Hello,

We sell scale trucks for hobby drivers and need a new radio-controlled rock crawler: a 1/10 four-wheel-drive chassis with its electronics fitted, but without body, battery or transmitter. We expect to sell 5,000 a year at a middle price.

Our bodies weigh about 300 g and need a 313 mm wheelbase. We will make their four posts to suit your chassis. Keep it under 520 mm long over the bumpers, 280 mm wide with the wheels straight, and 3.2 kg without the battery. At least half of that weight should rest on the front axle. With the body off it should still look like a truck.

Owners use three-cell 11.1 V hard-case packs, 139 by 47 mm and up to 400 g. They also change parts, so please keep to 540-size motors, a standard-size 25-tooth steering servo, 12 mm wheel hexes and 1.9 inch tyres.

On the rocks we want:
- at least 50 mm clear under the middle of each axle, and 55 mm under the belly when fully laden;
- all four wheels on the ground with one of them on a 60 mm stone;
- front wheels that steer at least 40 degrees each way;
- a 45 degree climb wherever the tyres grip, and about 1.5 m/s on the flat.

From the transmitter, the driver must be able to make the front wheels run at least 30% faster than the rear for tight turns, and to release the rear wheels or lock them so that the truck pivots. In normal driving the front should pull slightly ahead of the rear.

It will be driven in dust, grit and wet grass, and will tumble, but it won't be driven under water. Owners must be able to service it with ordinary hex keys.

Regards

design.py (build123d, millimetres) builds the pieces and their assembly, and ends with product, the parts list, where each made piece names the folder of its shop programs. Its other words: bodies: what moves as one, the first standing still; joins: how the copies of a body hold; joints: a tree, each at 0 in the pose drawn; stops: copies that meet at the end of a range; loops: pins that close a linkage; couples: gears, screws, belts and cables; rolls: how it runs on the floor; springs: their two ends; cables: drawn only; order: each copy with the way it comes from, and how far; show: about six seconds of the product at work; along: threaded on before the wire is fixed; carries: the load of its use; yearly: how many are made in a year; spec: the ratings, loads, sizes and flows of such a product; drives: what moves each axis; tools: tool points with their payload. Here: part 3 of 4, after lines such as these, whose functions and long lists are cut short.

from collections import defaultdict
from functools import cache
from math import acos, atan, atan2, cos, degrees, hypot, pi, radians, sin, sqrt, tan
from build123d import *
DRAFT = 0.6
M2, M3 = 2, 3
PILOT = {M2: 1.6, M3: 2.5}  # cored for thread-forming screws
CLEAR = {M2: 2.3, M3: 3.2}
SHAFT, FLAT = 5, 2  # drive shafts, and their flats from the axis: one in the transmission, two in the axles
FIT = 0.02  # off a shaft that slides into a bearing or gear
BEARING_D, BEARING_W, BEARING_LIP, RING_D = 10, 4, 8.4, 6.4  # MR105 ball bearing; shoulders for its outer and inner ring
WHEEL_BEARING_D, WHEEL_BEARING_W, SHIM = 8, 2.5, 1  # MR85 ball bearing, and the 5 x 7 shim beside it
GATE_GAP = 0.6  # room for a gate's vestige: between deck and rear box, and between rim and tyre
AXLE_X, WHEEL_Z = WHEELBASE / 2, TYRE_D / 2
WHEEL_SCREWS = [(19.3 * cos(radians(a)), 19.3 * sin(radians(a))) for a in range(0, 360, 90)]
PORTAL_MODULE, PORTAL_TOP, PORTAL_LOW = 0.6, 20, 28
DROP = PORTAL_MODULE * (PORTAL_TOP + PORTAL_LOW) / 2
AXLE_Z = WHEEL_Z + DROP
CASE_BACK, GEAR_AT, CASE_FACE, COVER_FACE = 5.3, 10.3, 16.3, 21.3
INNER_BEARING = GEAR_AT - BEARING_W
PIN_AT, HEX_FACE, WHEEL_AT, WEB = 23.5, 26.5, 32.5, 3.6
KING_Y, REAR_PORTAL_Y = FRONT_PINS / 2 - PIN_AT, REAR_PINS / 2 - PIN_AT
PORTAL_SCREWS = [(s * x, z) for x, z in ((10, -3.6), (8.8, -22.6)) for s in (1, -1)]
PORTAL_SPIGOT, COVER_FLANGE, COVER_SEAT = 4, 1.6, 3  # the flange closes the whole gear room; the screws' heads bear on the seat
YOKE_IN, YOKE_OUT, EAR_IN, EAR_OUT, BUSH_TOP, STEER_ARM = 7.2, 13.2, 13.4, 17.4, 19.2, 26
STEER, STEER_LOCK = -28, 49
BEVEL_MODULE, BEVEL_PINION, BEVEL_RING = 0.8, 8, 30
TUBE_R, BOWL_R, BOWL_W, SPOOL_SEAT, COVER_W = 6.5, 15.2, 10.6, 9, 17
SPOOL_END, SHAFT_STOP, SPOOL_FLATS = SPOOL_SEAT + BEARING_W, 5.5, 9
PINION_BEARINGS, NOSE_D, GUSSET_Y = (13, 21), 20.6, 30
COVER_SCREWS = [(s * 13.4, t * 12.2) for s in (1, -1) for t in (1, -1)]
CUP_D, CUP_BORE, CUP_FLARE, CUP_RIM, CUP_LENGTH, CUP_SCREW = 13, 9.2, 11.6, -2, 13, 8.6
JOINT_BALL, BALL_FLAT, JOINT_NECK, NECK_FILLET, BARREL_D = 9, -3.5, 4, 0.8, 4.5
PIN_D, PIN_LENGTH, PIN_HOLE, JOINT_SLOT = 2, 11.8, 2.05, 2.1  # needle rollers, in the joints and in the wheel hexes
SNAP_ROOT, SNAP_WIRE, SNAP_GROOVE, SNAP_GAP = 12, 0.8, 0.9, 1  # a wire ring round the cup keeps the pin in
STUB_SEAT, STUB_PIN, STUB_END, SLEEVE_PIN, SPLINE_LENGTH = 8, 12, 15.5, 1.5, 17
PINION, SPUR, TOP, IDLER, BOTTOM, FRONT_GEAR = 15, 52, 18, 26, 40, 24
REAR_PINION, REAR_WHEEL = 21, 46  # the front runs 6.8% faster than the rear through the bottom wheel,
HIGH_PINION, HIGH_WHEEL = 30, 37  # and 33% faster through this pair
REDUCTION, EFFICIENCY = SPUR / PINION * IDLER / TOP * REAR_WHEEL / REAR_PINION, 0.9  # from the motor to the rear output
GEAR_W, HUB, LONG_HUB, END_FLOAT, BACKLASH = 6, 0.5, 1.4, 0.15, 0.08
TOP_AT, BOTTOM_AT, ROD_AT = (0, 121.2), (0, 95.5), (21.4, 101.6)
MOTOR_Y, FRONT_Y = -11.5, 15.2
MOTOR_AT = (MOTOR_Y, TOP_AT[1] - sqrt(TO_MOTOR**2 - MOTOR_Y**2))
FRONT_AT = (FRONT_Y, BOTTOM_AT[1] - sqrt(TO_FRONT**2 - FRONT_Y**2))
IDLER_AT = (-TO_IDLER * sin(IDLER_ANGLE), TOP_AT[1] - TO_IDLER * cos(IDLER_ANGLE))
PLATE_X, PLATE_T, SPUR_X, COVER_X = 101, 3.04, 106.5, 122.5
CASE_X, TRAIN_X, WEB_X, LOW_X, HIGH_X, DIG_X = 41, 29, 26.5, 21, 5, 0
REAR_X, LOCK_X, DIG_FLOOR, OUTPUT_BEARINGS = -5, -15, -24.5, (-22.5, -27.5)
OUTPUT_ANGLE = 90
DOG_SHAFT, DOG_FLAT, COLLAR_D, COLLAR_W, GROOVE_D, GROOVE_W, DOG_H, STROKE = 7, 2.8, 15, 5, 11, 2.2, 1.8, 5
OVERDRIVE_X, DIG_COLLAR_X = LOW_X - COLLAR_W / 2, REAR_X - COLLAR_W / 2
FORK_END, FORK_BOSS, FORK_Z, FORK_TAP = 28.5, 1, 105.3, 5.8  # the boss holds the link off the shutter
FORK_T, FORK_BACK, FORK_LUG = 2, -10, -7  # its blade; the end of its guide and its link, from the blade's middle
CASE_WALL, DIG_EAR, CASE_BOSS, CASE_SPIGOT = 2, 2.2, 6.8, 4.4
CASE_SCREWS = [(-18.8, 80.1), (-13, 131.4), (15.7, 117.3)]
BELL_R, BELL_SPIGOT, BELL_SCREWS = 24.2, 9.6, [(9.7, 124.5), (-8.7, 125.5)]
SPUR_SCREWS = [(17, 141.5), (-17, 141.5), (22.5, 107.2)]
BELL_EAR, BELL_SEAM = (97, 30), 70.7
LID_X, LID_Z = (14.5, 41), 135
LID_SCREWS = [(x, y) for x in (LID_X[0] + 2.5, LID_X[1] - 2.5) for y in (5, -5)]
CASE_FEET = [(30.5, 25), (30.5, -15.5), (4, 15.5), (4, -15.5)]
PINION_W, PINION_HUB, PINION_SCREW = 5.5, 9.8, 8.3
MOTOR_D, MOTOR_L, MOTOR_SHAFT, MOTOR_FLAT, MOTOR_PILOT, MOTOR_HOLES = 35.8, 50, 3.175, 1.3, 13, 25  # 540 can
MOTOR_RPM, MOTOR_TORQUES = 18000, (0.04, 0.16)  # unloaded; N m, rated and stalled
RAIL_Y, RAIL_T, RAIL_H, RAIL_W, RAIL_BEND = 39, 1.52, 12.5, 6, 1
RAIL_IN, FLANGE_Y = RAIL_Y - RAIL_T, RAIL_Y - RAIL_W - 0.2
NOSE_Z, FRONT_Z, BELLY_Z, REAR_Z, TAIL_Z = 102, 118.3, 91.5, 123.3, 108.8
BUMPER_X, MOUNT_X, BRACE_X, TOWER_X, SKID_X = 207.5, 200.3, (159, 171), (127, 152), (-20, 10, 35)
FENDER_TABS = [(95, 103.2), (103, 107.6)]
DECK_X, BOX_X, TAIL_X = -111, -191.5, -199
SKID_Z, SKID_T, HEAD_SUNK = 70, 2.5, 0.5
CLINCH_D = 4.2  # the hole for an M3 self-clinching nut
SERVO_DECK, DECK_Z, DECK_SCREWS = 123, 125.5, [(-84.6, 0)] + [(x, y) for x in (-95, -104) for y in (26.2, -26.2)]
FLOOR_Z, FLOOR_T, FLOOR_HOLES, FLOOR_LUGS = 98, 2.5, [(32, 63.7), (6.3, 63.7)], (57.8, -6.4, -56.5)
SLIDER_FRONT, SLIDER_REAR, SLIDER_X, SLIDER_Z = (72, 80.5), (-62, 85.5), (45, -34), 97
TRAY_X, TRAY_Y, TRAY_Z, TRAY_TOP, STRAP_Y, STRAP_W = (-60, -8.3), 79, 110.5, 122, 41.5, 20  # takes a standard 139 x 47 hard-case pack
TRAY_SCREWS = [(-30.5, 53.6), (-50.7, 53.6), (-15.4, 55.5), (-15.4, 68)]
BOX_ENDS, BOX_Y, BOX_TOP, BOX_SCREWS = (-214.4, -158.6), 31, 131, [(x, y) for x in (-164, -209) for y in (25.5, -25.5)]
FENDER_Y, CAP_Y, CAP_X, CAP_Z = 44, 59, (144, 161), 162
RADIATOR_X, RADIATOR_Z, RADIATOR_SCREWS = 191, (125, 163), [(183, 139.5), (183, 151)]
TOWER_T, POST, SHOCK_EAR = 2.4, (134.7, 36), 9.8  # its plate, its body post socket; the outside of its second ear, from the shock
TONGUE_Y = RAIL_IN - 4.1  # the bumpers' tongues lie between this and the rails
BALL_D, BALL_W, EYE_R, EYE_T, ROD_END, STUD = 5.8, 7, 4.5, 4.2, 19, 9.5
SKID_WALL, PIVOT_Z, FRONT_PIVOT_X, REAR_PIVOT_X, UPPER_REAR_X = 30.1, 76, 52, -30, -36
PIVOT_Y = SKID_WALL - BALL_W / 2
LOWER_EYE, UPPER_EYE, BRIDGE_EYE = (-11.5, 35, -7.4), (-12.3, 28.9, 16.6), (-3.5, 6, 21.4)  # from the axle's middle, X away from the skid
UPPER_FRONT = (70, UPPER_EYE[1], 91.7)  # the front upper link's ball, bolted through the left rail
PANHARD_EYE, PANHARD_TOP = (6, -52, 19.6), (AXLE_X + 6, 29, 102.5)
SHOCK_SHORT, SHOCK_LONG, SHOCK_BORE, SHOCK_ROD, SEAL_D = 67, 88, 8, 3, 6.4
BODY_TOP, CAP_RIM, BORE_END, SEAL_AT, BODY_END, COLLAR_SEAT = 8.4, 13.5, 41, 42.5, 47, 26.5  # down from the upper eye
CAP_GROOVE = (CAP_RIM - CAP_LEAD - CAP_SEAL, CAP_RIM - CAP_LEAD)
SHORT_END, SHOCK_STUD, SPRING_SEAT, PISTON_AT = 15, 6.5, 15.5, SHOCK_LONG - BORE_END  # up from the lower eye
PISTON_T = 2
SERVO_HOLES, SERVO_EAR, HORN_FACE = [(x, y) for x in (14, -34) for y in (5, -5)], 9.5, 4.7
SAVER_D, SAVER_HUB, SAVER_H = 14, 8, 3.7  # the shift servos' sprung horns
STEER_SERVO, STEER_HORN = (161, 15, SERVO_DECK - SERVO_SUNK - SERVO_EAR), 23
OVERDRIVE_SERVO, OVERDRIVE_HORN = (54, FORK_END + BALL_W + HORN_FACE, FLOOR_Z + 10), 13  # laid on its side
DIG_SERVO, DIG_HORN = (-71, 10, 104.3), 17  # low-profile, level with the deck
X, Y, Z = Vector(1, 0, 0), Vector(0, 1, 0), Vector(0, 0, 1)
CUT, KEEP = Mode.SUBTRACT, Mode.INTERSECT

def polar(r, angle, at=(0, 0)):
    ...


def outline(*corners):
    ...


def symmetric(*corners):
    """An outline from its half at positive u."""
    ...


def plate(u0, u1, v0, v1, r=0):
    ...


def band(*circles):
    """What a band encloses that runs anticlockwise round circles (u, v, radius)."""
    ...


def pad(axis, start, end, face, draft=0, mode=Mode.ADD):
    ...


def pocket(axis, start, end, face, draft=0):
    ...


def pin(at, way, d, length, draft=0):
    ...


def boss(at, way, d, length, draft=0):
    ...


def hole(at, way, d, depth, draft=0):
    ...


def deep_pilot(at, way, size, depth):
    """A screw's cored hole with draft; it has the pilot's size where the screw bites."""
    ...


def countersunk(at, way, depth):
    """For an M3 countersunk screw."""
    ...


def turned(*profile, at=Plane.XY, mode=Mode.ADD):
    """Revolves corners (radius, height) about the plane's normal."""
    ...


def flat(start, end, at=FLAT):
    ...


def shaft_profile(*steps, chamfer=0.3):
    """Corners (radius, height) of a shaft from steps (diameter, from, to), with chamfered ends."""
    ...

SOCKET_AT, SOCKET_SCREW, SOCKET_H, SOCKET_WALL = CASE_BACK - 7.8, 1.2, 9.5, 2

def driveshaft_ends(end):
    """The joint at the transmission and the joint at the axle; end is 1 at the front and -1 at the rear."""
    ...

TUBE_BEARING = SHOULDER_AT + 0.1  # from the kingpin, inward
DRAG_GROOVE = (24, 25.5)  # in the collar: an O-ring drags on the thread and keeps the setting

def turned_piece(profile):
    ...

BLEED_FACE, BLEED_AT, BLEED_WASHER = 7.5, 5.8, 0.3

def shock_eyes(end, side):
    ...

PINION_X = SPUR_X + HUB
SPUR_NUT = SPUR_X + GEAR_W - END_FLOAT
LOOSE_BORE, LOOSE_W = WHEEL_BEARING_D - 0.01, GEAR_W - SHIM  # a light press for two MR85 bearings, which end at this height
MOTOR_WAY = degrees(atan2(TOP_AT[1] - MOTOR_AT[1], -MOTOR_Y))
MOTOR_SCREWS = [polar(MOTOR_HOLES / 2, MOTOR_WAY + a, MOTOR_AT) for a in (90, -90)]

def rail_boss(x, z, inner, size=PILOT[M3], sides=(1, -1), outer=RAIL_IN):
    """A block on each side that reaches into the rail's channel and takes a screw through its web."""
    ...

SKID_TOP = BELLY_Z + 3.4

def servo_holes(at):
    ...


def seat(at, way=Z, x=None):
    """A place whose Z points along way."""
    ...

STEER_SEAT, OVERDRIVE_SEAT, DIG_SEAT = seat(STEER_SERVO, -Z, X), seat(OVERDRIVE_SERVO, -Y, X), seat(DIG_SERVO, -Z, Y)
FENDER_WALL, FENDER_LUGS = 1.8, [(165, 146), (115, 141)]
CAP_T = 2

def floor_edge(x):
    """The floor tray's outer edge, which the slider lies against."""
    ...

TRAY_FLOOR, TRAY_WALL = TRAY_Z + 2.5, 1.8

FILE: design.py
@cache
def make_battery_tray():
    rear, front = TRAY_X
    with BuildPart() as part:
        pad("z", TRAY_TOP, TRAY_Z, plate(rear, front, -TRAY_Y, TRAY_Y, 3.5), 1)
        pocket("z", TRAY_TOP, TRAY_FLOOR, plate(rear + TRAY_WALL, front - TRAY_WALL, TRAY_WALL - TRAY_Y, TRAY_Y - TRAY_WALL, 1.8), 1)
        pocket("x", rear - 1, front + 1, symmetric((24, TRAY_FLOOR), (27, TRAY_TOP + 1)))
        pocket("z", TRAY_Z, TRAY_FLOOR, plate(front - 16, front + 3, -8, 8, 2))
        pocket("z", TRAY_Z, TRAY_FLOOR, plate(rear - 3, rear + 4, -21, 21, 2))
        for s in (1, -1):
            edge = STRAP_Y + STRAP_W / 2 + 0.6  # a horn on the front wall keeps the strap in its place
            pad("z", TRAY_TOP, TRAY_Z, outline((front - 1, s * edge), (front + 3.4, s * edge), (front + 3.4, s * (edge + 1.6)), (front - 1, s * (edge + 5))), 1)
            for x in (rear + 1, front - 1):
                pocket("z", TRAY_Z, TRAY_FLOOR + 1.8, plate(x - 2.6, x + 2.6, s * (STRAP_Y - STRAP_W / 2 - 0.5), s * (STRAP_Y + STRAP_W / 2 + 0.5)))
            for x, y in TRAY_SCREWS:
                countersunk((x, s * y, TRAY_FLOOR), -Z, 2.5)
    return part.part


@cache
def make_deck():
    """Rear cross member: a sunk panel with diagonal ribs."""
    front, rear, panel = -89, BOX_ENDS[1] + GATE_GAP, DECK_Z - 3.4
    with BuildPart() as part:
        pad("z", panel - 2, DECK_Z, plate(rear, front, -FLANGE_Y, FLANGE_Y))
        pocket("z", DECK_Z, panel, outline((rear + 2.5, -28), (-108, -28), (-108, -22.6), (front + 1, -22.6), (front + 1, 22.6), (-108, 22.6), (-108, 28), (rear + 2.5, 28)))
        for s in (1, -1):
            pad("z", panel, DECK_Z - 0.3, band((rear + 3, -s * 24.6, 2), (front - 2.4, s * 19.8, 2)))
            pad("z", panel, DECK_Z - 0.3, band((-108, s * 23.8, 0.7), (rear + 5, s * 23.8, 0.7)))
        pad("z", panel - 2, DECK_Z, band((*DECK_SCREWS[0], 3.1), (front - 1, 0, 3.1)))
        for x in (front - 0.6, rear + 2):
            hole((x, 0, DECK_Z), -Z, 1.6, 3)
        for x in (DECK_X, -TOWER_X[0], -TOWER_X[1]):
            for s in (1, -1):
                pad("z", panel - 2, REAR_Z + 3.2, plate(x - 3.2, x + 3.2, s * 30, s * RAIL_IN))
                hole((x, s * RAIL_IN, REAR_Z), -Y * s, PILOT[M3], 7.6)
        for at in DECK_SCREWS:
            boss((*at, panel - 2), -Z, 6.2, 1)
            hole((*at, DECK_Z), -Z, PILOT[M3], 7)
    return part.part


DIG_MOUNT_T = 2


@cache
def make_dig_mount():
    top, ears = DECK_Z + DIG_MOUNT_T, DIG_SERVO[2] + SERVO_EAR + 2.5
    x = DIG_SERVO[0]
    with BuildPart() as part:
        for s in (1, -1):
            pad("z", DECK_Z, top, outline((x + 8.6, s * 20.6, 1), (x + 8.6, s * 28, 3), (x - 10, s * 30), (-108, s * 30, 3), (-108, s * 22.6, 3), (x - 14, s * 22.6), (x - 14, s * 20.6)))
        pad("z", DECK_Z, top, plate(x - 16, x - 11, -23, 23))
        boss((*DECK_SCREWS[0], DECK_Z), Z, 6.6, DIG_MOUNT_T)
        for at in servo_holes(DIG_SEAT):
            boss((at.X, at.Y, DECK_Z), -Z, 6, DECK_Z - ears, 1)
            deep_pilot((at.X, at.Y, ears), Z, M3, 10)
        for at in DECK_SCREWS:
            hole((*at, DECK_Z), Z, CLEAR[M3], DIG_MOUNT_T)
    return part.part


@cache
def make_rear_box():
    """The mock fuel cell."""
    rear, front = BOX_ENDS
    waist, bottom = TAIL_Z + 3.4, 104.6
    with BuildPart() as part:
        for end in (BOX_TOP, bottom):
            pad("z", waist, end, plate(rear, front, -BOX_Y, BOX_Y, 2.5), DRAFT)
        pocket("z", BOX_TOP, bottom + 2, plate(rear + 1.9, front - 1.9, 1.9 - BOX_Y, BOX_Y - 1.9, 1), DRAFT)
        for x, y in BOX_SCREWS:
            u, v = (1 if x > (rear + front) / 2 else -1), y / abs(y)
            pad("z", bottom + 1, BOX_TOP, outline((x - 2.9 * u, y - 2.9 * v, 2.8), (x + 4.6 * u, y - 2.9 * v), (x + 4.6 * u, y + 4.6 * v, 2.5), (x - 2.9 * u, y + 4.6 * v)), DRAFT)
            deep_pilot((x, y, BOX_TOP), -Z, M3, BOX_TOP - bottom - 2)
        rail_boss(BOX_X, TAIL_Z, BOX_Y - 1.6)
        rail_boss(TAIL_X, TAIL_Z, TONGUE_Y - 6.6, outer=TONGUE_Y - 0.05)
    return part.part


LID_T = 2.2


@cache
def make_box_lid():
    rear, front = BOX_ENDS
    top, middle = BOX_TOP + LID_T, (rear + front) / 2
    with BuildPart() as part:
        pad("z", BOX_TOP, top, plate(rear - 1, front + 1, -BOX_Y - 1, BOX_Y + 1, 3))
        add(Solid.make_cylinder(11.5, 0.5, Plane((middle, 0, top))))
        boss((middle, 0, top), Z, 7, 4.5, 2)
        hole((middle, 0, top + 4.5), -Z, 4, 4)
        boss((middle, -7.8, top), Z, 4.4, 1.6, 2)
        add([pin((*polar(9.8, a, (middle, 0)), top + 0.5), Z, 1.2, 0.5) for a in range(0, 360, 20)])
        add([pin((*polar(6.2, a, (middle, 0)), top + 0.5), Z, 2, 1.6) for a in range(45, 360, 90)])
        for k in (-1.5, -0.5, 0.5, 1.5):
            add([pin((*at, top), Z, 1.8, 0.7) for s in (1, -1) for at in ((middle + 9.5 * k, s * 29.4), (middle + s * 26.4, 11 * k))])
        for at in BOX_SCREWS:
            countersunk((*at, top), -Z, LID_T)
    return part.part


# ---------------------------------------------------------------- bought parts
SCREW_HEADS = {"button": (5.7, 1.65, 2), "cap": (5.5, 3, 2.5), "small": (3.8, 2, 1.5), "flat": (6.7, 0, 2)}  # across, high, key
SET_SCREW, SCREW_PIN = 4, 7  # long: the thread of both, and the screw pin's plain end


def socket(across, top, depth):
    pocket("z", top, top - depth, outline(*[polar(across / sqrt(3), a) for a in range(0, 360, 60)]))


@cache
def make_screw(head, length):
    across, high, key = SCREW_HEADS[head]
    r = (M2 if head == "small" else M3) / 2
    crown = {"button": [(r, 0), (across / 2, 0), (across / 2, 0.3), (2.3, 1.25, 2), (1.3, high)], "flat": [(r, -1.86), (across / 2, 0)]}.get(head, [(r, 0), (across / 2, 0), (across / 2, high - 0.25), (across / 2 - 0.25, high)])
    with BuildPart() as part:
        turned((0, -length), (r - 0.3, -length), (r, 0.3 - length), *crown, (0, high))
        socket(key, high, 1.1)
    return part.part


@cache
def make_set_screw():
    with BuildPart() as part:
        turned(*shaft_profile((M3, -SET_SCREW, 0), chamfer=0.35))
        socket(1.5, 0, 1.2)
    return part.part


@cache
def make_screw_pin():
    with BuildPart() as part:
        turned(*shaft_profile((PIN_D, -SCREW_PIN, 0), (M3, 0, SET_SCREW)))
        socket(1.5, SET_SCREW, 1.2)
    return part.part


@cache
def make_snap_ring():
    """It grips its groove, and its gap is too narrow for the pin."""
    with BuildPart() as part:
        Torus((SNAP_ROOT + SNAP_WIRE) / 2, SNAP_WIRE / 2)
        pocket("x", 0, CUP_D, plate(-SNAP_GAP / 2, SNAP_GAP / 2, -1, 1))
    return part.part


@cache
def make_nut(d, across, body, high):
    with BuildPart() as part:
        pad("z", 0, body, outline(*[polar(across / sqrt(3), a) for a in range(0, 360, 60)]))
        if high > body:
            turned((0, body), (0.47 * across, body), (0.4 * across, high), (0, high))
        hole((0, 0, 0), Z, d, high)
    return part.part


@cache
def make_ring(inside, outside, width):
    return turned_piece([(inside / 2, 0), (outside / 2, 0), (outside / 2, width), (inside / 2, width)])


@cache
def make_wheel_bearing(inner):
    """A ring of an MR85."""
    gap, side = 0 if inner else 0.05, (WHEEL_BEARING_W - 1.2) / 2
    edge, land, race = (SHAFT if inner else WHEEL_BEARING_D) / 2, 3.5 + gap, 3.75 + gap
    low, high = side - gap, WHEEL_BEARING_W - side + gap
    return turned_piece([(edge, 0), (land, 0), (land, low), (race, low), (race, high), (land, high), (land, WHEEL_BEARING_W), (edge, WHEEL_BEARING_W)])


@cache
def make_pin(d, length):
    return turned_piece(shaft_profile((d, 0, length), chamfer=d / 10))


@cache
def make_o_ring(bore, cord):
    with BuildPart() as part:
        Torus((bore + cord) / 2, cord / 2)
    return part.part


@cache
def make_clinch_nut():
    return turned_piece([(M3 / 2, -0.9), (CLINCH_D / 2, -0.9), (CLINCH_D / 2, 0), (3.15, 0), (3.15, 1.5), (M3 / 2, 1.5)])


@cache
def make_pivot_ball():
    with BuildPart() as part:
        Sphere(BALL_D / 2)
        Cylinder(2, BALL_W)
        Cylinder(1.53, BALL_W, mode=CUT)
    return part.part


MOTOR_TABS = [polar(13, MOTOR_WAY + a, MOTOR_AT) for a in (75, 140)]


@cache
def make_motor():
    """Shaft along Z, screw holes on Y."""
    with BuildPart() as part:
        turned((0, -MOTOR_L - 3), (5, -MOTOR_L - 3), (5, -MOTOR_L), (MOTOR_D / 2, -MOTOR_L, 1.5), (MOTOR_D / 2, 0, 1), (MOTOR_PILOT / 2, 0), (MOTOR_PILOT / 2, 3), (0, 3))
        hole((0, 0, 3), -Z, MOTOR_SHAFT + 0.04, 20)
        for s in (1, -1):
            hole((0, s * MOTOR_HOLES / 2, 0), -Z, M3, 4)
            pocket("x", s * 16.5, s * 19, plate(-5, 5, -44, -40, 1))
        for a in (75, 140):
            boss((*polar(13, a), -MOTOR_L), -Z, 3, 2)
    return part.part


@cache
def make_motor_rotor():
    with BuildPart() as part:
        turned(*shaft_profile((MOTOR_SHAFT, -17, PINION_X + 10.5 - PLATE_X)))
        flat(5, 20, MOTOR_FLAT)
    return part.part


def servo_spline(d):
    return outline(*[polar(d / 2 - 0.25 * (k % 2), 7.2 * k) for k in range(50)])


@cache
def make_servo(height):
    """The output's axis is Z, its face z = 0."""
    with BuildPart() as part:
        pad("z", -height, 0, plate(-30, 10, -10, 10, 1.5))
        pad("z", -SERVO_EAR - 2.5, -SERVO_EAR, plate(-37.5, 17.5, -9.5, 9.5, 1.5))
        boss((0, 0, 0), Z, 12, 0.8)
        hole((0, 0, 0.8), -Z, 6.04, 7)
        for at in SERVO_HOLES:
            hole((*at, -SERVO_EAR), -Z, 3.6, 2.5)
        for x in (-27, 7):
            for y in (7, -7):
                hole((x, y, -height), Z, 3.4, 0.8)
    return part.part


@cache
def make_servo_output():
    with BuildPart() as part:
        boss((0, 0, -6.2), Z, 6, 7.2)
        pad("z", 1, HORN_FACE - 1, servo_spline(5.9))
        hole((0, 0, HORN_FACE), -Z, M3, 8)
    return part.part


def horn_arm(*arms):
    pad("z", HORN_FACE - 3, HORN_FACE, band((0, 0, 4.5), (arms[-1], 0, 3.2)))
    for arm in arms:
        hole((arm, 0, 0), Z, M3, 6)


def horn_socket():
    pocket("z", 0, HORN_FACE - 1, servo_spline(5.94))
    hole((0, 0, 0), Z, CLEAR[M3], 6)


@cache
def make_steering_horn():
    with BuildPart() as part:
        horn_arm(STEER_HORN)
        horn_socket()
    return part.part


@cache
def make_saver_hub():
    with BuildPart() as part:
        boss((0, 0, HORN_FACE), -Z, SAVER_HUB, SAVER_H)
        horn_socket()
    return part.part


@cache
def make_shift_horn():
    """The arm of a servo saver. The spring in its drum winds up when the dogs land on a wheel's face, and pushes them home as the wheel turns."""
    with BuildPart() as part:
        horn_arm(OVERDRIVE_HORN, DIG_HORN)
        boss((0, 0, HORN_FACE), -Z, SAVER_D, SAVER_H)
        hole((0, 0, 0), Z, SAVER_HUB + 0.06, 6)
    return part.part


LEAD_D, LEAD_GAP, CORE_D = 3.2, 3.3, 1
ESC_AT, SWITCH_AT, RECEIVER_AT, PLUG_AT = (17.5, -56, FLOOR_Z), (8, -76.5, FLOOR_Z), (58, -60, FLOOR_Z), (3, -58, 132)
FERRITE_AT = PLUG_AT[0] - 18, *PLUG_AT[1:]
TIED_LEADS, TIE_WAY = (Vector(38, -41, 123.5), Vector(36.9, -42, 120.5)), Vector(0.66, 0.62, -0.44)  # where the cable tie holds the motor's leads


@cache
def make_controller():
    with BuildPart() as part:
        pad("z", 0, 15, plate(-17, 17, -14.5, 14.5, 1.5))
        pad("z", 15, 18, plate(7, 17, -14.5, 14.5, 1.5))
    return part.part

@cache
def make_heat_sink():
    with BuildPart() as part:
        pad("z", 15, 16.2, plate(-13, 6.5, -14, 14))
        for k in range(8):
            pad("z", 16.2, 19.5, plate(-13, 6.5, -14 + 3.8 * k, -12.6 + 3.8 * k))
    return part.part


@cache
def make_switch():
    with BuildPart() as part:
        pad("z", 0, 9, plate(-9, 9, -5, 5, 0.8))
        pocket("z", 9, 7, plate(-4, 6, -2.1, 2.1))
    return part.part


@cache
def make_switch_slider():
    with BuildPart() as part:
        pad("z", 7, 13.5, plate(-4, 3, -2, 2, 0.5))
    return part.part


@cache
def make_receiver():
    with BuildPart() as part:
        pad("z", 0, 9, plate(-9.5, 9.5, -13, 15, 1))
        pocket("z", 9, 5, plate(-7.5, 7.5, 5, 13))
    return part.part


@cache
def make_battery_plug():
    with BuildPart() as part:
        pad("x", -7, 7, plate(-6.5, 6.5, -5.2, 5.2, 4.5))
        for s in (1, -1):
            hole((-7, s * LEAD_GAP / 2, 0), X, LEAD_D, 4)
    return part.part


@cache
def make_plug_contacts():
    with BuildPart() as part:
        pad("x", 7, 17, plate(-4.6, 4.6, -2.6, 2.6, 2.5))
        for s in (1, -1):
            hole((17, s * 2.1, 0), -X, 3.5, 8)
    return part.part


@cache
def make_cable_tie():
    inside = LEAD_D / 2 + 0.1
    with BuildPart() as part:
        pad("z", -1.25, 1.25, band(*[(s * LEAD_GAP / 2, 0, inside + 1) for s in (1, -1)]))
        pad("z", -2, 2, plate(LEAD_GAP / 2 + inside + 0.3, LEAD_GAP / 2 + inside + 3.5, -2, 2, 0.5))
        pocket("z", -2, 2, band(*[(s * LEAD_GAP / 2, 0, inside) for s in (1, -1)]))
    return part.part


@cache
def make_strap():
    """A loop through the tray's wall slots; with no pack in the tray its end laps right over the top."""
    rear, front, top, webbing = TRAY_X[0] - 0.1, TRAY_X[1] + 0.1, 138.5, 1.2

    def loop(t):
        return outline((rear - t, TRAY_FLOOR + webbing - t, 0.1 + t), (front + t, TRAY_FLOOR + webbing - t, 0.1 + t), (front + t, top - 6 + 0.7 * t, 7 + t), ((rear + front) / 2, top + t, 40 + t), (rear - t, top - 6 + 0.7 * t, 7 + t))

    with BuildPart() as part:
        pad("y", -STRAP_W / 2, STRAP_W / 2, loop(2 * webbing))
        pad("z", TRAY_FLOOR + 3, top + 5, plate(rear - 5, front + 5, -STRAP_W, STRAP_W), mode=KEEP)
        pad("y", -STRAP_W / 2, STRAP_W / 2, loop(webbing))
        pocket("y", -STRAP_W / 2, STRAP_W / 2, loop(0))
    return part.part


# ---------------------------------------------------------------- suspension and steering geometry
def on_axle(end, at, side=1):
    """A point given from an axle's middle; end is 1 at the front and -1 at the rear, side 1 on the left."""
    return Vector(end * (AXLE_X + at[0]), side * at[1], AXLE_Z + at[2])


def skid_pivot(x, z, side):
    return Vector(x, side * (PIVOT_Y + (z - PIVOT_Z) * tan(radians(0.5))), z)


def portal(end, side, steer=STEER):
    """A portal's place: its Y points outward."""
    centre = on_axle(end, (0, KING_Y if end > 0 else REAR_PORTAL_Y, 0), side)
    return Location(centre, (0, 0, (steer if end > 0 else 0) + (0 if side > 0 else 180)))


def arm_ball(side, above, steer=STEER):
    z = EAR_OUT + BALL_W / 2 if above else EAR_IN - BALL_W / 2
    return on_axle(1, (*polar(STEER_ARM, steer * side, (0, KING_Y)), z), side)


def horn_ball(servo, arm, angle, outside=True):
    z = HORN_FACE + BALL_W / 2 if outside else HORN_FACE - 3 - BALL_W / 2
    return (servo * Location((*polar(arm, angle), z))).position


def horn_angle(ball, target, length, low, high):
    """The horn's angle, between low and high, at which a link of that length reaches the target."""
    short = (ball(low) - target).length < length
    for _ in range(40):
        middle = (low + high) / 2
        low, high = (middle, high) if ((ball(middle) - target).length < length) == short else (low, middle)
    return low


def steer_ball(angle):
    return horn_ball(STEER_SEAT, STEER_HORN, angle)


def overdrive_ball(angle):
    return horn_ball(OVERDRIVE_SEAT, OVERDRIVE_HORN, angle)


def dig_ball(angle):
    return horn_ball(DIG_SEAT, DIG_HORN, angle, False)


def fork_ball(x):
    return Vector(x + FORK_LUG, FORK_END + FORK_BOSS + BALL_W / 2, FORK_Z)


DRAG_LENGTH = round((steer_ball(0) - arm_ball(-1, True, 0)).length)
OVERDRIVE_LENGTH = round((overdrive_ball(90) - fork_ball(OVERDRIVE_X - STROKE / 2)).length)
DIG_LENGTH = round((dig_ball(0) - fork_ball(DIG_COLLAR_X - STROKE / 2)).length)
STEER_ANGLES = [horn_angle(steer_ball, arm_ball(-1, True, a), DRAG_LENGTH, -75, 75) for a in (STEER, STEER_LOCK, -STEER_LOCK)]
OVERDRIVE_ANGLES = [horn_angle(overdrive_ball, fork_ball(OVERDRIVE_X - s), OVERDRIVE_LENGTH, 60, 120) for s in (0, STROKE)]
DIG_ANGLES = [horn_angle(dig_ball, fork_ball(DIG_COLLAR_X - s), DIG_LENGTH, -30, 30) for s in (0, STROKE)]
LINK_ENDS = {
    "Front lower link": lambda s: (skid_pivot(FRONT_PIVOT_X, PIVOT_Z, s), on_axle(1, LOWER_EYE, s)),
    "Rear lower link": lambda s: (skid_pivot(REAR_PIVOT_X, PIVOT_Z, s), on_axle(-1, LOWER_EYE, s)),
    "Front upper link": lambda s: (Vector(UPPER_FRONT), on_axle(1, UPPER_EYE)),
    "Rear upper link": lambda s: (skid_pivot(UPPER_REAR_X, BELLY_Z, s), on_axle(-1, BRIDGE_EYE, s)),
    "Panhard rod": lambda s: (Vector(PANHARD_TOP), on_axle(1, PANHARD_EYE)),
    "Drag link": lambda s: (steer_ball(STEER_ANGLES[0]), arm_ball(-1, True)),
    "Tie rod": lambda s: (arm_ball(-1, False), arm_ball(1, False)),
    "Overdrive link": lambda s: (overdrive_ball(OVERDRIVE_ANGLES[0]), fork_ball(OVERDRIVE_X)),
    "Dig link": lambda s: (dig_ball(DIG_ANGLES[0]), fork_ball(DIG_COLLAR_X)),
}
LINKS = {name: (round((ends(1)[1] - ends(1)[0]).length, 1), 6 if "lower" in name else 5) for name, ends in LINK_ENDS.items()}  # between the balls, diameter


def meshed(angle, teeth, centre, mate_teeth, mate_centre):
    """The angle, as near 0 as can be, at which a gear meshes with one that stands at angle."""
    line, pitch = degrees(atan2(mate_centre[1] - centre[1], mate_centre[0] - centre[0])), 360 / mate_teeth
    return (line + 180 + pitch / 2 - (angle - line) * teeth / mate_teeth + pitch / 2) % pitch - pitch / 2


# ---------------------------------------------------------------- assembly: every copy's place, body and step
PLACES, BODIES, SCREWS = defaultdict(list), defaultdict(list, frame=[]), {}
JOINS, JOINTS, LOOPS, COUPLES, STOPS, SPRINGS, DRIVES, WHEELS, MOVING = [], [], [], [], [], [], [], [], {}
HOME = Location()
SIDES, ENDS = {1: "left", -1: "right"}, {1: "front", -1: "rear"}


def copy(piece, at=HOME, body="frame"):
    PLACES[piece].append(at)
    BODIES[body].append(name := f"{piece}-{len(PLACES[piece])}")
    return name


def put(names, way=Z, travel=60):
    return {"put": [names] if isinstance(names, str) else list(names), "from": way, "travel": travel}


def group(name, steps, way=Z, travel=150, path=None):
    return [{"group": name, "steps": steps}, {"put": ["@" + name], "path": path} if path else put("@" + name, way, travel)]


def point(place, at):
    return (place * Location(at)).position


def direction(place, way):
    return point(place, way) - place.position


def screws(head, length, seats, way, body="frame", machine=False):
    """One step: screws whose heads bear at the seats and look along way. Machine screws go in with thread lock or a lock nut; the others form their thread in nylon."""
    size = f"M{M2 if head == 'small' else M3}x{length}"
    piece = {"button": "Button", "cap": "Cap", "small": "Cap", "flat": "Countersunk"}[head] + (" machine screw " if machine else " screw ") + size
    SCREWS[piece] = (head, length, size, machine)
    return put([copy(piece, seat(at, way), body) for at in seats], way, length + 3)


def joint(name, kind, on, at, axis, **more):
    JOINTS.append({"name": name, "type": kind, "on": on, "moves": name, "at": at, "axis": axis, **more})
    return name


def couple(follows, drive, ratio, *between):
    COUPLES.append({"follows": follows, "drive": drive, "ratio": ratio, "between": list(between)})


def bearing(at, way, seat_copy, fixed, turning, come=None, kind="Bearing"):
    """A step that presses a bearing into its pocket; it fills the room from at along way."""
    outer, inner = copy(kind + " outer", seat(at, way), fixed), copy(kind + " inner", seat(at, way), turning)
    if seat_copy:
        JOINS.append([outer, seat_copy, "press"])
    return put([outer, inner], come or way, 7)


def square_to(way, line):
    return (way - line * way.dot(line)).normalized()


def ball_end(piece, at, line, bolt, body, ball_body):
    """A rod end that points along line, with its ball snapped in."""
    eye_way = square_to(bolt, line)
    end, ball = copy(piece, seat(at, eye_way, line), body), put(copy("Pivot ball", seat(at, bolt), ball_body), eye_way, 10)
    if bolt.get_angle(eye_way) > 1:
        ball["turn"] = {"at": at, "axis": bolt.cross(eye_way).normalized(), "angle": bolt.get_angle(eye_way)}
    return [put(end, -line, 12), ball]


def link(piece, side, on, to, bolts, label=None, carries=False):
    """A link between two balls; returns its body's name and the steps that build it."""
    a, b = LINK_ENDS[piece](side)
    line, body = (b - a).normalized(), label or piece.lower()
    spare = ((b - a).length - LINKS[piece][0]) / 2
    steps = [put(copy(piece, seat(a + line * (ROD_END + spare), line), body))]
    for at, way, bolt, holder in ((a, line, bolts[0], on), (b, -line, bolts[1], to)):
        steps += ball_end("Rod end", at, way, bolt, body, holder)
    joint(body, "ball", on, a, line)
    if carries:
        joint(to, "ball", body, b, line)
    else:
        LOOPS.append({"type": "ball", "between": [body, to], "at": b, "axis": line})
    return body, steps


def shock(end, side):
    top, low = shock_eyes(end, side)
    name, up, axle = f"{ENDS[end]} {SIDES[side]} shock", (top - low).normalized(), ENDS[end] + " axle"
    rod, upper, lower, length = name + " rod", seat(top, up), seat(low, up), (top - low).length
    joint(name, "ball", "frame", top, up)
    joint(rod, "slide", name, low, up, range=[length - SHOCK_LONG, length - SHOCK_SHORT], lifted=True)  # at full droop the wheel hangs below the others
    LOOPS.append({"type": "ball", "between": [rod, axle], "at": low, "axis": up})
    shaft, piston, body = copy("Shock shaft", lower, rod), copy("Piston", lower, rod), copy("Shock body", upper, name)
    seal_cap, cup, spring = copy("Seal cap", upper, name), copy("Spring cup", lower, rod), copy(ENDS[end].title() + " spring", seat(low + up * SPRING_SEAT, up), name)
    STOPS.extend([{"joint": rod, "at": length - SHOCK_LONG, "between": [piston, body]}, {"joint": rod, "at": length - SHOCK_SHORT, "between": [cup, seal_cap]}])
    SPRINGS.append({"copy": spring, "from": [rod, low + up * SPRING_SEAT], "to": [name, top - up * COLLAR_SEAT]})
    eye_way = square_to(X * side, up)
    outward = up.cross(eye_way)
    cap, ball = copy("Shock cap", seat(top, eye_way, -up), name), copy("Pivot ball", seat(top, X), "frame")
    bleed = top - up * BLEED_AT + outward * BLEED_FACE
    collar = [put(copy("Preload collar", upper, name)), {"put": [copy("Collar ring", seat(top - up * sum(DRAG_GROOVE) / 2, up), name)], "in_place": "threaded"}]  # tucked into its groove
    steps = [put(shaft), put(piston, up, 10), put(copy("Piston nut", seat(low + up * (PISTON_AT + PISTON_T), up), rod), up, 8), put(body, -up, 60),
             *[put(copy("Rod seal", seat(top - up * (SEAL_AT + s), up), name), -up, 30) for s in (1.2, 3.3)], *group(name + " collar", collar, -up, 50), put(seal_cap, -up, 30),
             put(copy("Cap seal", seat(top - up * sum(CAP_GROOVE) / 2, up), name), up, 10), put(cap, up, 10), put(ball, X, 10),  # the body is filled with oil first, short of the rod's volume
             put(copy("Bleed washer", seat(bleed, outward), name), outward, 5), screws("small", 5, [bleed + outward * BLEED_WASHER], outward, name),
             put(spring, -up, 50), put(cup, -up, 15), *ball_end("Shock end", low, up, Y, rod, axle)]
    return group(name, steps, Y * side, 40) + [screws("button", 14, [low + Y * side * BALL_W / 2], Y * side, axle)]


def ball_joint(cup_place, pin_way, barrel_way, cup_body, barrel_body):
    """The steps for a joint's barrel, and for the pin and snap ring that follow the cup."""
    centre = cup_place.position
    barrel = copy("Joint barrel", seat(centre, barrel_way, pin_way.cross(barrel_way)), barrel_body)
    joint_pin = copy("Joint pin", seat(centre - pin_way * PIN_LENGTH / 2, pin_way), cup_body)
    return put(barrel, barrel_way, 10), [put(joint_pin, pin_way, 14), {"put": [copy("Snap ring", cup_place, cup_body)], "in_place": "opened"}]


def driveshaft(end, output, pinion):
    """Steps that build one driveshaft, and the two screw pins that follow, with thread lock, once it is in place."""
    near, far = driveshaft_ends(end)
    line, name = (far - near).normalized(), ENDS[end]
    up = square_to(Z, line)
    first, sleeve, slide, last = (f"{name} {part}" for part in ("output barrel", "sleeve", "spline", "pinion barrel"))
    joint(first, "hinge", output, near, Y)
    joint(sleeve, "hinge", first, near, up)
    joint(slide, "slide", sleeve, far, line, range=[-3, 3])
    joint(last, "hinge", slide, far, up)
    LOOPS.extend({"between": [last, pinion], "at": far + Y * s * BARREL_D / 2, "axis": Y} for s in (1, -1))
    halves, screw_pins = [], []
    for centre, way, outward, piece, body, barrel_body, cup_body in ((near, line, -X * end, name.title() + " sleeve", sleeve, first, output), (far, -line, X * end, "Spline shaft", slide, last, pinion)):
        place, cup_place = seat(centre, way, up), seat(centre, outward, Z)
        stub, tube, cup = copy("Ball stub", place, body), copy(piece, place, body), copy("Drive cup", cup_place, cup_body)
        cross = copy("Sleeve pin", seat(centre + way * STUB_PIN - Y * 5, Y), body)
        barrel, pinned = ball_joint(cup_place, Y, up, cup_body, barrel_body)
        JOINS.append([cross, stub, "press"])
        halves.append([put(tube), put(stub, -way, 12), put(cross, Y, 14), barrel, put(cup, outward, 12), *pinned])
        screw_pins.append(put(copy("Screw pin", seat(centre + outward * CUP_SCREW + Z * (FLAT - FIT), Z), cup_body), Z, 60))
    return halves[0] + group(name + " spline half", halves[1], line, 40), screw_pins


def wheel(end, place, body):
    """Steps that build a wheel aside and bolt it on."""
    out, axis = direction(place, Y), point(place, (0, 0, -DROP))
    x = MOVING[body]
    hub, centre = seat(axis, out, x), seat(axis + out * WHEEL_AT, out, x)
    tyre, face, back, ring = (copy(piece, centre, body) for piece in ("Tyre", "Wheel face", "Wheel back", "Clamp ring"))
    WHEELS.extend([[body, tyre]] * (end < 0))
    steps = [put(tyre), put(copy("Foam", centre, body), out, 50), put(ring, out, 40), put(face, out, 30), put(back, -out, 30), screws("small", 6, [point(centre, (*at, -2)) for at in WHEEL_SCREWS], -out, body)]
    drive_pin = copy("Drive pin", seat(axis + out * PIN_AT - x * PIN_LENGTH / 2, x), body)
    return [put(drive_pin, x, 14), put(copy("Hex hub", hub, body), out, 25), *group(body, steps, out, 60), put(copy("Lock nut M4", seat(axis + out * (HEX_FACE + WEB), out), body), out, 20)]


def portal_steps(end, side, spool, housing_copy):
    """From the axle shaft out to the cover."""
    place, corner, axle = portal(end, side), f"{ENDS[end]} {SIDES[side]}", ENDS[end] + " axle"
    centre, out, wheel_body = place.position, direction(place, Y), corner + " wheel"
    forward, low = out.cross(Z) * side, centre - Z * DROP
    if end > 0:
        case_body = joint(SIDES[side] + " knuckle", "hinge", axle, centre, Z)
        barrel_body = joint(corner + " barrel", "hinge", spool, centre, X)
        top_body = joint(corner + " cup", "hinge", case_body, centre, out * side)
        LOOPS.append({"between": [barrel_body, top_body], "at": centre + Z * BARREL_D / 2, "axis": Z})
        cup_place = seat(centre, out, forward)
        shaft, cup = copy(SIDES[side].title() + " front shaft", seat(centre, -Y * side, X), spool), copy("Portal cup", cup_place, top_body)
        barrel, pinned = ball_joint(cup_place, Z, X, top_body, barrel_body)
        steps = [bearing(centre - Y * side * (TUBE_BEARING + BEARING_W), Y * side, housing_copy, axle, spool)]
        steps += group(corner + " shaft", [put(shaft), barrel, put(cup, out, 12), *pinned], Y * side, 100)
        case = copy(SIDES[side].title() + " knuckle", Location(centre, (0, 0, STEER)), case_body)
        STOPS.extend({"joint": "steering", "at": angle - STEER_ANGLES[0], "between": [case, housing_copy]} for angle in STEER_ANGLES[1:])
    else:
        case_body, top_body = axle, spool
        steps = [put(copy("Rear shaft", seat(on_axle(end, (0, SHAFT_STOP + 0.1, 0), side), Y * side, X), spool), Y * side, 100)]
        case = copy("Rear portal case", place, axle)
    joint(wheel_body, "hinge", case_body, low, out * side)
    inner = [bearing(at + out * INNER_BEARING, out, case, case_body, body) for at, body in ((centre, top_body), (low, wheel_body))]
    steps += group(corner + " case", [put(case), *inner], out, 40)
    for s in (1, -1):
        if end > 0:
            steps += [put(copy("Kingpin bush", seat(centre, Z * s), axle), Z * s, 10), screws("button", 12, [centre + Z * s * BUSH_TOP], Z * s, axle)]
        else:
            steps.append(screws("button", 8, [centre + out * SOCKET_SCREW + Z * s * (SOCKET_H + SOCKET_WALL)], Z * s, axle))
    turn = meshed(0, PORTAL_TOP, (0, 0), PORTAL_LOW, (0, -DROP))
    MOVING[wheel_body] = x = forward * cos(radians(turn)) + Z * sin(radians(turn))
    pinion, gear = copy("Portal pinion", seat(centre + out * GEAR_AT, out, forward), top_body), copy("Portal gear", seat(low + out * CASE_FACE, -out, x), wheel_body)
    couple(wheel_body, top_body, -PORTAL_TOP / PORTAL_LOW, gear, pinion)
    cover = copy("Portal weight" if end > 0 else "Portal cover", place, case_body)
    outer = [bearing(at + out * CASE_FACE, out, cover, case_body, body, -out) for at, body in ((centre, top_body), (low, wheel_body))]
    steps += [put(pinion, out, 15), put(gear, out, 15), put(copy("Stub axle", seat(low, out, x), wheel_body), out, 20), *group(corner + " cover", [put(cover), *outer], out, 30)]
    return steps + [screws("small", 8, [point(place, (u, CASE_FACE + COVER_SEAT, v)) for u, v in PORTAL_SCREWS], out, case_body)]


def through_rail(ball, side, length):
    """Steps that bolt an upper link's ball and the skid to a rail."""
    out = Y * side
    return [screws("button", length, [Vector(ball.X, side * RAIL_Y, ball.Z)], out, machine=True), put(copy("Lock nut M3", seat(ball - out * BALL_W / 2, -out)), -out, 6)]


def axle_steps(end):
    """Builds an axle aside with its links and driveshaft and hangs it under the frame; shocks and portals follow."""
    name, y = ENDS[end], FRONT_Y if end > 0 else 0
    axle, centre, away = name + " axle", on_axle(end, (0, y, 0)), X * end
    lowers = [link(name.title() + " lower link", s, "frame", axle, (Y, Y), f"{name} {SIDES[s]} lower link", s < 0) for s in (-1, 1)]
    housing_copy = copy(name.title() + " housing", Location(on_axle(end, (0, 0, 0)), (0, 0, 90 - 90 * end)), axle)
    pinion_body, spool = joint(name + " pinion", "hinge", axle, centre, X), joint(name + " spool", "hinge", axle, centre, Y)
    pinion, ring = copy("Bevel pinion", seat(centre, -away, Z), pinion_body), copy("Ring gear", seat(centre, -Y, X), spool)
    couple(spool, pinion_body, -end * BEVEL_PINION / BEVEL_RING, ring, pinion)
    journals = [bearing(centre + Y * s * SPOOL_SEAT, Y * s, None, axle, spool, kind="Spool bearing") for s in (1, -1)]
    steps = [put(housing_copy), *[bearing(centre - away * at, -away, housing_copy, axle, pinion_body, way, "Pinion bearing") for at, way in zip(PINION_BEARINGS, (away, -away))], put(pinion, away, 35),
             *group(name + " spool", [put(ring), *journals], away, 30), put(copy("Axle cover", Location(centre, (0, 0, 90 - 90 * end)), axle), away, 30),
             screws("small", 8, [centre + away * 2.5 + Vector(0, u, v) for u, v in COVER_SCREWS], away, axle)]
    shaft, screw_pins = driveshaft(end, name + " output", pinion_body)
    steps += group(name + " driveshaft", shaft, -away, 20) + screw_pins[1:]
    after = screw_pins[:1]
    for (body, built), s in zip(lowers, (-1, 1)):
        pivot, low = LINK_ENDS[name.title() + " lower link"](s)
        steps += group(body, built, -away, 30) + [screws("button", 16, [low + Y * s * (BALL_W / 2 + 3)], Y * s, axle)]
        after.append(screws("button", 16, [Vector(pivot.X, s * (FLANGE_Y - (SKID_TOP - PIVOT_Z) * tan(radians(DRAFT))), pivot.Z)], Y * s))
    if end > 0:
        body, built = link("Panhard rod", 1, "frame", axle, (X, X))
        top, low = LINK_ENDS["Panhard rod"](1)
        steps += group(body, built, X, 30) + [screws("button", 14, [low + X * BALL_W / 2], X, axle)]
        body, built = link("Front upper link", 1, "frame", axle, (Y, Y))
        steps += group(body, built, Z, 30) + [screws("button", 14, [on_axle(end, UPPER_EYE) - Y * BALL_W / 2], -Y, axle) | {"travel": 40}]
        bolt, nut = through_rail(Vector(UPPER_FRONT), 1, 18)
        after += [screws("button", 14, [top + X * BALL_W / 2], X), put(nut["put"], Z, 20), bolt]  # this nut is held beside the driveshaft, and its screw turned into it
    else:
        for s in (1, -1):
            body, built = link("Rear upper link", s, "frame", axle, (Y, Y), f"rear {SIDES[s]} upper link")
            pivot = LINK_ENDS["Rear upper link"](s)[0]
            steps += group(body, built, Z, 30)
            after += through_rail(pivot, s, 20)
        steps += [screws("button", 25, [on_axle(end, BRIDGE_EYE) + Y * BALL_W / 2], Y, axle, True), put(copy("Lock nut M3", seat(on_axle(end, BRIDGE_EYE, -1) - Y * BALL_W / 2, -Y), axle), -Y, 10)]
    for s in (1, -1):
        after += shock(end, s) + [screws("cap", 20, [shock_eyes(end, s)[0] + away * SHOCK_EAR], away)] + portal_steps(end, s, spool, housing_copy)
    return group(axle, steps, path=[away * 8, -Z * 140]) + after


def on_shaft(at, x, angle, way=X):
    """A place on a transmission shaft; angle turns its flat from +Y toward +Z."""
    return seat((x, *at), way, (0, *polar(1, angle)))


def transmission_steps():
    """The overdrive collar joins the front axle's shaft to the bottom wheel, to nothing, or to the high wheel. The dig collar joins the rear output to the rear wheel, to nothing, or to the case."""
    centres = {"motor": MOTOR_AT, "top shaft": TOP_AT, "idler": IDLER_AT, "selector shaft": BOTTOM_AT, "front output": FRONT_AT, "rear output": BOTTOM_AT, "bottom wheel": BOTTOM_AT, "high wheel": BOTTOM_AT, "dig wheel": BOTTOM_AT}
    for name, at in centres.items():
        joint(name, "hinge", "frame", (CASE_X, *at), X)
    front = rear = OUTPUT_ANGLE
    bottom = meshed(front, FRONT_GEAR, FRONT_AT, TOP, BOTTOM_AT)
    idler = meshed(bottom, BOTTOM, BOTTOM_AT, IDLER, IDLER_AT)
    top = meshed(idler, IDLER, IDLER_AT, TOP, TOP_AT)
    motor = meshed(top, SPUR, TOP_AT, PINION, MOTOR_AT)
    high, wheel_angle = (dogs + (meshed(idler, a, IDLER_AT, b, BOTTOM_AT) - dogs + 180 / b) % (360 / b) - 180 / b for dogs, a, b in ((bottom, HIGH_PINION, HIGH_WHEEL), (rear, REAR_PINION, REAR_WHEEL)))
    centre_case, front_case, rear_case, dig_case, bell = (copy(piece) for piece in ("Centre case", "Front case", "Rear case", "Dig case", "Bell housing"))
    gear = {key: copy(piece, on_shaft(centres[body], x, angle), body) for key, piece, body, x, angle in (
        ("spur", "Spur gear", "top shaft", SPUR_X, top), ("top", "Gear 18", "top shaft", TRAIN_X, top), ("idler", "Idler gear", "idler", TRAIN_X, idler),
        ("bottom", "Bottom wheel", "bottom wheel", TRAIN_X, bottom), ("final", "Gear 18", "selector shaft", TRAIN_X + GEAR_W, bottom), ("front", "Front gear", "front output", TRAIN_X + GEAR_W, front),
        ("high pinion", "High pinion", "idler", HIGH_X, idler), ("rear pinion", "Rear pinion", "idler", REAR_X, idler), ("rear", "Rear wheel", "dig wheel", REAR_X, wheel_angle), ("pinion", "Motor pinion", "motor", PINION_X, motor))}
    gear["high"] = copy("High wheel", on_shaft(BOTTOM_AT, HIGH_X + GEAR_W, high, -X), "high wheel")
    for follows, drive, teeth, mate, a, b in (("motor", "top shaft", PINION, SPUR, "pinion", "spur"), ("top shaft", "idler", TOP, IDLER, "top", "idler"), ("bottom wheel", "idler", BOTTOM, IDLER, "bottom", "idler"),
                                              ("front output", "selector shaft", FRONT_GEAR, TOP, "front", "final"), ("idler", "dig wheel", REAR_PINION, REAR_WHEEL, "rear pinion", "rear"),
                                              ("high wheel", "idler", HIGH_WHEEL, HIGH_PINION, "high", "high pinion")):
        couple(follows, drive, -mate / teeth, gear[a], gear[b])
    shaft = {key: copy(key.title() + " shaft" if key not in ("front", "rear") else key.title() + " output shaft", on_shaft(centres[body], 0, angle), body) for key, body, angle in (
        ("top", "top shaft", top), ("idler", "idler", idler), ("front", "front output", front), ("selector", "selector shaft", bottom), ("rear", "rear output", rear))}
    selectors = {}
    for name, x, body, angle in (("overdrive", OVERDRIVE_X, "selector shaft", bottom), ("dig", DIG_COLLAR_X, "rear output", rear)):
        joint(name + " fork", "slide", "frame", (x, *ROD_AT), X, range=[-STROKE, 0])
        joint(name + " collar", "slide", body, (x, *BOTTOM_AT), X, range=[-STROKE, 0])
        selectors[name] = collar, fork = copy("Dog collar", on_shaft(BOTTOM_AT, x, angle), name + " collar"), copy("Fork", Location((x, 0, 0)), name + " fork")
        couple(name + " collar", name + " fork", 1, collar, fork)
    couple("selector shaft", "bottom wheel", 1, selectors["overdrive"][0], gear["bottom"])
    couple("dig wheel", "rear output", 1, gear["rear"], selectors["dig"][0])

    def pressed(case, body, x, come):
        return bearing((x, *centres[body]), X, case, "frame", body, come)

    def loose_wheel(key, body, at, back, way, come):
        """Steps that press two bearings into a wheel and slide it on; its shim lies toward way."""
        start = Vector(at, *BOTTOM_AT)
        inside = [bearing(start + way * z, way, gear[key], body, "selector shaft", side, "Wheel bearing") for z, side in ((back, -way), (LOOSE_W - WHEEL_BEARING_W, way))]
        return group(body, [put(gear[key]), *inside], come, 60), put(copy("Shim", seat(start + way * LOOSE_W, way), "selector shaft"), come, 30)

    def selector(name, come):
        collar, fork = selectors[name]
        return group(name + " selector", [put(collar), put(fork, Vector(0, ROD_AT[0], ROD_AT[1] - BOTTOM_AT[1]).normalized(), 15)], come, 50)

    bottom_wheel, bottom_shim = loose_wheel("bottom", "bottom wheel", TRAIN_X, LOW_X - TRAIN_X, X, X)
    high_wheel, high_shim = loose_wheel("high", "high wheel", HIGH_X + GEAR_W, 0, -X, -X)
    rear_wheel, rear_shim = loose_wheel("rear", "dig wheel", REAR_X, 0, X, -X)
    motor_seat = on_shaft(MOTOR_AT, PLATE_X, MOTOR_WAY)
    can, rotor = copy("Motor", motor_seat), copy("Motor rotor", on_shaft(MOTOR_AT, PLATE_X, motor), "motor")
    rated, peak = (round(torque * REDUCTION * EFFICIENCY, 2) for torque in MOTOR_TORQUES)
    DRIVES.append({"joint": "rear output", "by": [can, rotor], "rated": rated, "peak": peak, "speed": round(6 * MOTOR_RPM / REDUCTION), "brake": False})
    pinion_way = Vector(0, *polar(1, motor))
    motor_unit = [put(copy("Motor plate", seat((PLATE_X, 0, 0), X, Y))), put([can, rotor], -X, 30), screws("button", 6, [(PLATE_X + PLATE_T, *at) for at in MOTOR_SCREWS], X, machine=True)]
    front_half = [put(front_case), pressed(front_case, "idler", CASE_X, -X), pressed(front_case, "selector shaft", CASE_X, -X), pressed(front_case, "front output", CASE_X, -X), pressed(front_case, "front output", CASE_X + 6, X),
                  *group("front output", [put(shaft["front"]), put(gear["front"], X, 30)], -X, 30), put(bell, X, 20), screws("button", 10, [(CASE_X + 2, *at) for at in BELL_SCREWS], -X)]
    dig_half = [put(dig_case), pressed(dig_case, "rear output", OUTPUT_BEARINGS[0], X), pressed(dig_case, "rear output", OUTPUT_BEARINGS[1], -X), put(shaft["rear"], X, 40), *selector("dig", X)]
    return [put(centre_case), pressed(centre_case, "top shaft", TRAIN_X - BEARING_W, X), *bottom_wheel, put(shaft["selector"], -X), bottom_shim, put(gear["final"], X),
            put(gear["idler"], X), put(shaft["idler"], X), put(gear["top"], X), put(shaft["top"], X), *group("front half", front_half, X, 100),
            put(copy("Spacer", on_shaft(IDLER_AT, HIGH_X + GEAR_W, 0), "idler"), -X, 40), *selector("overdrive", -X), put(gear["high pinion"], -X), *high_wheel, high_shim,
            *group("rear half", [put(rear_case), pressed(rear_case, "idler", HIGH_X - BEARING_W, X), pressed(rear_case, "selector shaft", HIGH_X - BEARING_W, X)], -X, 60),
            screws("small", 25, [(CASE_X + 2.5, *at) for at in CASE_SCREWS], X), put(copy("Fork rod", on_shaft(ROD_AT, 0, 0)), -X, 70),
            put(gear["rear pinion"], -X), rear_shim, *rear_wheel, *group("dig unit", dig_half, -X, 40), screws("small", 8, [(DIG_X - DIG_EAR, *at) for at in CASE_SCREWS], -X),
            pressed(bell, "top shaft", PLATE_X - BEARING_W, X) | {"travel": 30}, *group("motor unit", motor_unit, X, 70), put(gear["pinion"], X, 20),
            put(copy("Set screw", seat(Vector(PINION_X + PINION_SCREW, *MOTOR_AT) + pinion_way * (MOTOR_FLAT + SET_SCREW), pinion_way), "motor"), pinion_way, 6),
            put(copy("Spur spacer", on_shaft(TOP_AT, PLATE_X, 0), "top shaft"), X, 25), put(gear["spur"], X, 20),
            put(copy("Lock nut M4", on_shaft(TOP_AT, SPUR_NUT, 0), "top shaft"), X, 12), put(copy("Spur cover"), X, 30), screws("small", 12, [(PLATE_X + PLATE_T + 2.5, *at) for at in SPUR_SCREWS], X),
            put(copy("Case lid")), screws("small", 6, [(*at, LID_Z + 1.6) for at in LID_SCREWS], Z)]


def servo(name, piece, place, angles, rated, come, on_horn=()):
    """Steps that screw a servo down and fit its horn; angles are the horn's as drawn and at the ends of its travel."""
    axis, turned_to, travel = direction(place, Z), place * Location((0, 0, 0), (0, 0, angles[0])), [min(angles) - angles[0], max(angles) - angles[0]]
    joint(name, "hinge", "frame", place.position, axis, range=travel)
    case, output = copy(piece, place), copy(piece + " output", turned_to, name)
    DRIVES.append({"joint": name, "by": [case, output], "rated": rated, "peak": 2 * rated, "speed": 350, "brake": False})
    if name == "steering":
        face, horn = -SERVO_EAR - 2.5, [copy("Steering horn", turned_to, name)]
    else:
        face, horn = -SERVO_EAR, [copy("Saver hub", turned_to, name), copy("Shift horn", turned_to, name + " saver")]
        joint(name + " saver", "hinge", name, place.position, axis, range=travel, holds_by=horn)
    return [put([case, output], come, 40), screws("button", 10, [point(place, (*at, face)) for at in SERVO_HOLES], come),
            *group(name + " horn", [put(horn), *on_horn], axis, 30), screws("button", 6, [point(place, (0, 0, HORN_FACE))], axis, name, True)]


def shift_link(name, bolt):
    """Steps that build a shift link and screw it to its horn."""
    piece = name.title() + " link"
    body, built = link(piece, 1, name + " saver", name + " fork", (bolt, Y))
    return group(body, built, bolt, 20) + [screws("button", 10, [LINK_ENDS[piece](1)[0] + bolt * BALL_W / 2], bolt, name + " saver", True)]


def fork_screw(name, x):
    return screws("button", 12, [fork_ball(x) + Y * BALL_W / 2], Y, name + " fork", True)


def pair(piece, way=Y, travel=40):
    return [put(copy(f"{SIDES[s].title()} {piece}"), way * s, travel) for s in (1, -1)]


def rail(side):
    """Steps that press the fender's nuts into a rail and offer it up."""
    channel, nuts = copy(SIDES[side].title() + " rail"), [copy("Clinch nut", seat((x, side * RAIL_IN, z), -Y * side)) for x, z in FENDER_TABS]
    JOINS.extend([nut, channel, "press"] for nut in nuts)
    return group(SIDES[side] + " rail", [put(channel), put(nuts, -Y * side, 10)], Y * side, 40)


def rail_screws(length, holes, outside=0, machine=False):
    return [screws("button", length, [(x, s * (RAIL_Y + outside), z) for x, z in holes], Y * s, machine=machine) for s in (1, -1)]

def assembly_steps():
    steps = [put(copy("Skid"))]
    steps += group("transmission", transmission_steps(), Z, 100) + [screws("flat", 8, [(*at, SKID_Z + HEAD_SUNK) for at in CASE_FEET], -Z)]
    winch_screws = screws("button", 8, [(at.X, -at.Y, SERVO_DECK) for at in servo_holes(STEER_SEAT)], Z)  # they wait in the empty bay
    steps += group("servo mount", [put(copy("Servo mount")), *servo("steering", "Steering servo", STEER_SEAT, STEER_ANGLES, 1, Z), winch_screws], X, 60)
    steps += [screws("cap", 10, [(BELL_EAR[0], s * BELL_EAR[1], SERVO_DECK + 3) for s in (1, -1)], Z), *rail(1)]
    steps += [put(copy(piece), -Y, 80) for piece in ("Deck", "Rear box", "Bumper mount")] + rail(-1)
    steps += rail_screws(8, [(x, FRONT_Z) for x in BRACE_X] + [(DECK_X, REAR_Z), (BOX_X, TAIL_Z)])
    for end, z in ((1, FRONT_Z), (-1, REAR_Z)):
        steps += [put(copy("Tower" if s == end else "Mirrored tower", Location((0, 0, z), (0, 0, 90 - 90 * end))), Y * s, 30) for s in (1, -1)]
    steps += rail_screws(10, [(x, FRONT_Z) for x in TOWER_X] + [(-x, REAR_Z) for x in TOWER_X], TOWER_T)
    steps += axle_steps(1) + axle_steps(-1)
    body, built = link("Tie rod", 1, "right knuckle", "left knuckle", (Z, Z))
    steps += group(body, built, -Z, 40)
    body, built = link("Drag link", 1, "steering", "right knuckle", (Z, Z))
    steps += group(body, built, -Y, 130) + [screws("button", 10, [steer_ball(STEER_ANGLES[0]) - Z * BALL_W / 2], -Z, "steering", True)]
    for s, length, top in ((1, 16, EAR_OUT), (-1, 22, EAR_OUT + BALL_W)):
        at, knuckle = arm_ball(s, False), SIDES[s] + " knuckle"
        steps += [screws("button", length, [(at.X, at.Y, AXLE_Z + top)], Z, knuckle, True), put(copy("Lock nut M3", seat(at - Z * BALL_W / 2, -Z), knuckle), -Z, 10)]
    dig = [put(copy("Dig mount")), *servo("dig", "Shift servo", DIG_SEAT, DIG_ANGLES, 0.3, -Z, shift_link("dig", Z))]
    steps += group("dig servo", dig, Z, 50) + [screws("cap", 8, [(*at, DECK_Z + DIG_MOUNT_T) for at in DECK_SCREWS], Z), fork_screw("dig", DIG_COLLAR_X)]
    floor = [put(copy("Left floor")), *servo("overdrive", "Shift servo", OVERDRIVE_SEAT, OVERDRIVE_ANGLES, 0.3, -Y, shift_link("overdrive", -Y))]
    steps += group("left floor", floor, Z, 60) + [fork_screw("overdrive", OVERDRIVE_X), put(copy("Right floor"), -Y, 60)] + rail_screws(10, [(x, BELLY_Z) for x in SKID_X], 2.5)
    steps += pair("slider") + [screws("button", 10, [(x, s * (floor_edge(x) + 1.8), SLIDER_Z) for x in SLIDER_X], Y * s) for s in (1, -1)]
    steps += [put(copy("Front bumper"), X), put(copy("Rear bumper"), -X)] + rail_screws(12, [(BUMPER_X, NOSE_Z), (TAIL_X, TAIL_Z)])
    steps += [put(copy(SIDES[s].title() + " fender"), Z, 80) for s in (1, -1)] + rail_screws(6, FENDER_TABS, 2.8, True) + rail_screws(12, [(MOUNT_X, NOSE_Z)], 2.8) + [put(copy("Radiator"), X, 40)]
    for s in (1, -1):
        steps += [screws("button", 8, [(x, s * (FENDER_Y + FENDER_WALL), z) for x, z in RADIATOR_SCREWS], Y * s), put(copy("Fender cap", Location((sum(CAP_X) / 2, s * CAP_Y, CAP_Z), (0, 0, 90 - 90 * s)))),
                  screws("cap", 8, [(x, s * CAP_Y, CAP_Z + CAP_T) for x in CAP_X], Z)]
    steps += [put(copy("Battery tray")), screws("flat", 10, [(x, s * y, TRAY_FLOOR) for x, y in TRAY_SCREWS for s in (1, -1)], Z), put(copy("Box lid")), screws("flat", 10, [(*at, BOX_TOP + LID_T) for at in BOX_SCREWS], Z)]
    steps += [{"put": [copy("Battery strap", Location((0, s * STRAP_Y, 0)))], "in_place": "threaded"} for s in (1, -1)]
    for pieces, at in ((("Controller", "Heat sink"), ESC_AT), (("Switch", "Switch slider"), SWITCH_AT), (("Receiver",), RECEIVER_AT)):
        steps.append(put(names := [copy(piece, Location(at)) for piece in pieces]))
        JOINS.append([names[0], "Right floor-1", "glue"])  # double-sided foam tape
    steps += [put([copy(piece, Location(PLUG_AT)) for piece in ("Battery plug", "Plug contacts")], X, 20), put(copy("Ferrite ring", seat(FERRITE_AT, X)))]
    upper, lower = TIED_LEADS
    steps.append({"put": [copy("Cable tie", seat((upper + lower) / 2, TIE_WAY, square_to(upper - lower, TIE_WAY.normalized())))], "in_place": "tied"})
    for end in (1, -1):
        for s in (1, -1):
            steps += wheel(end, portal(end, s), f"{ENDS[end]} {SIDES[s]} wheel")
    return steps


ORDER = assembly_steps()
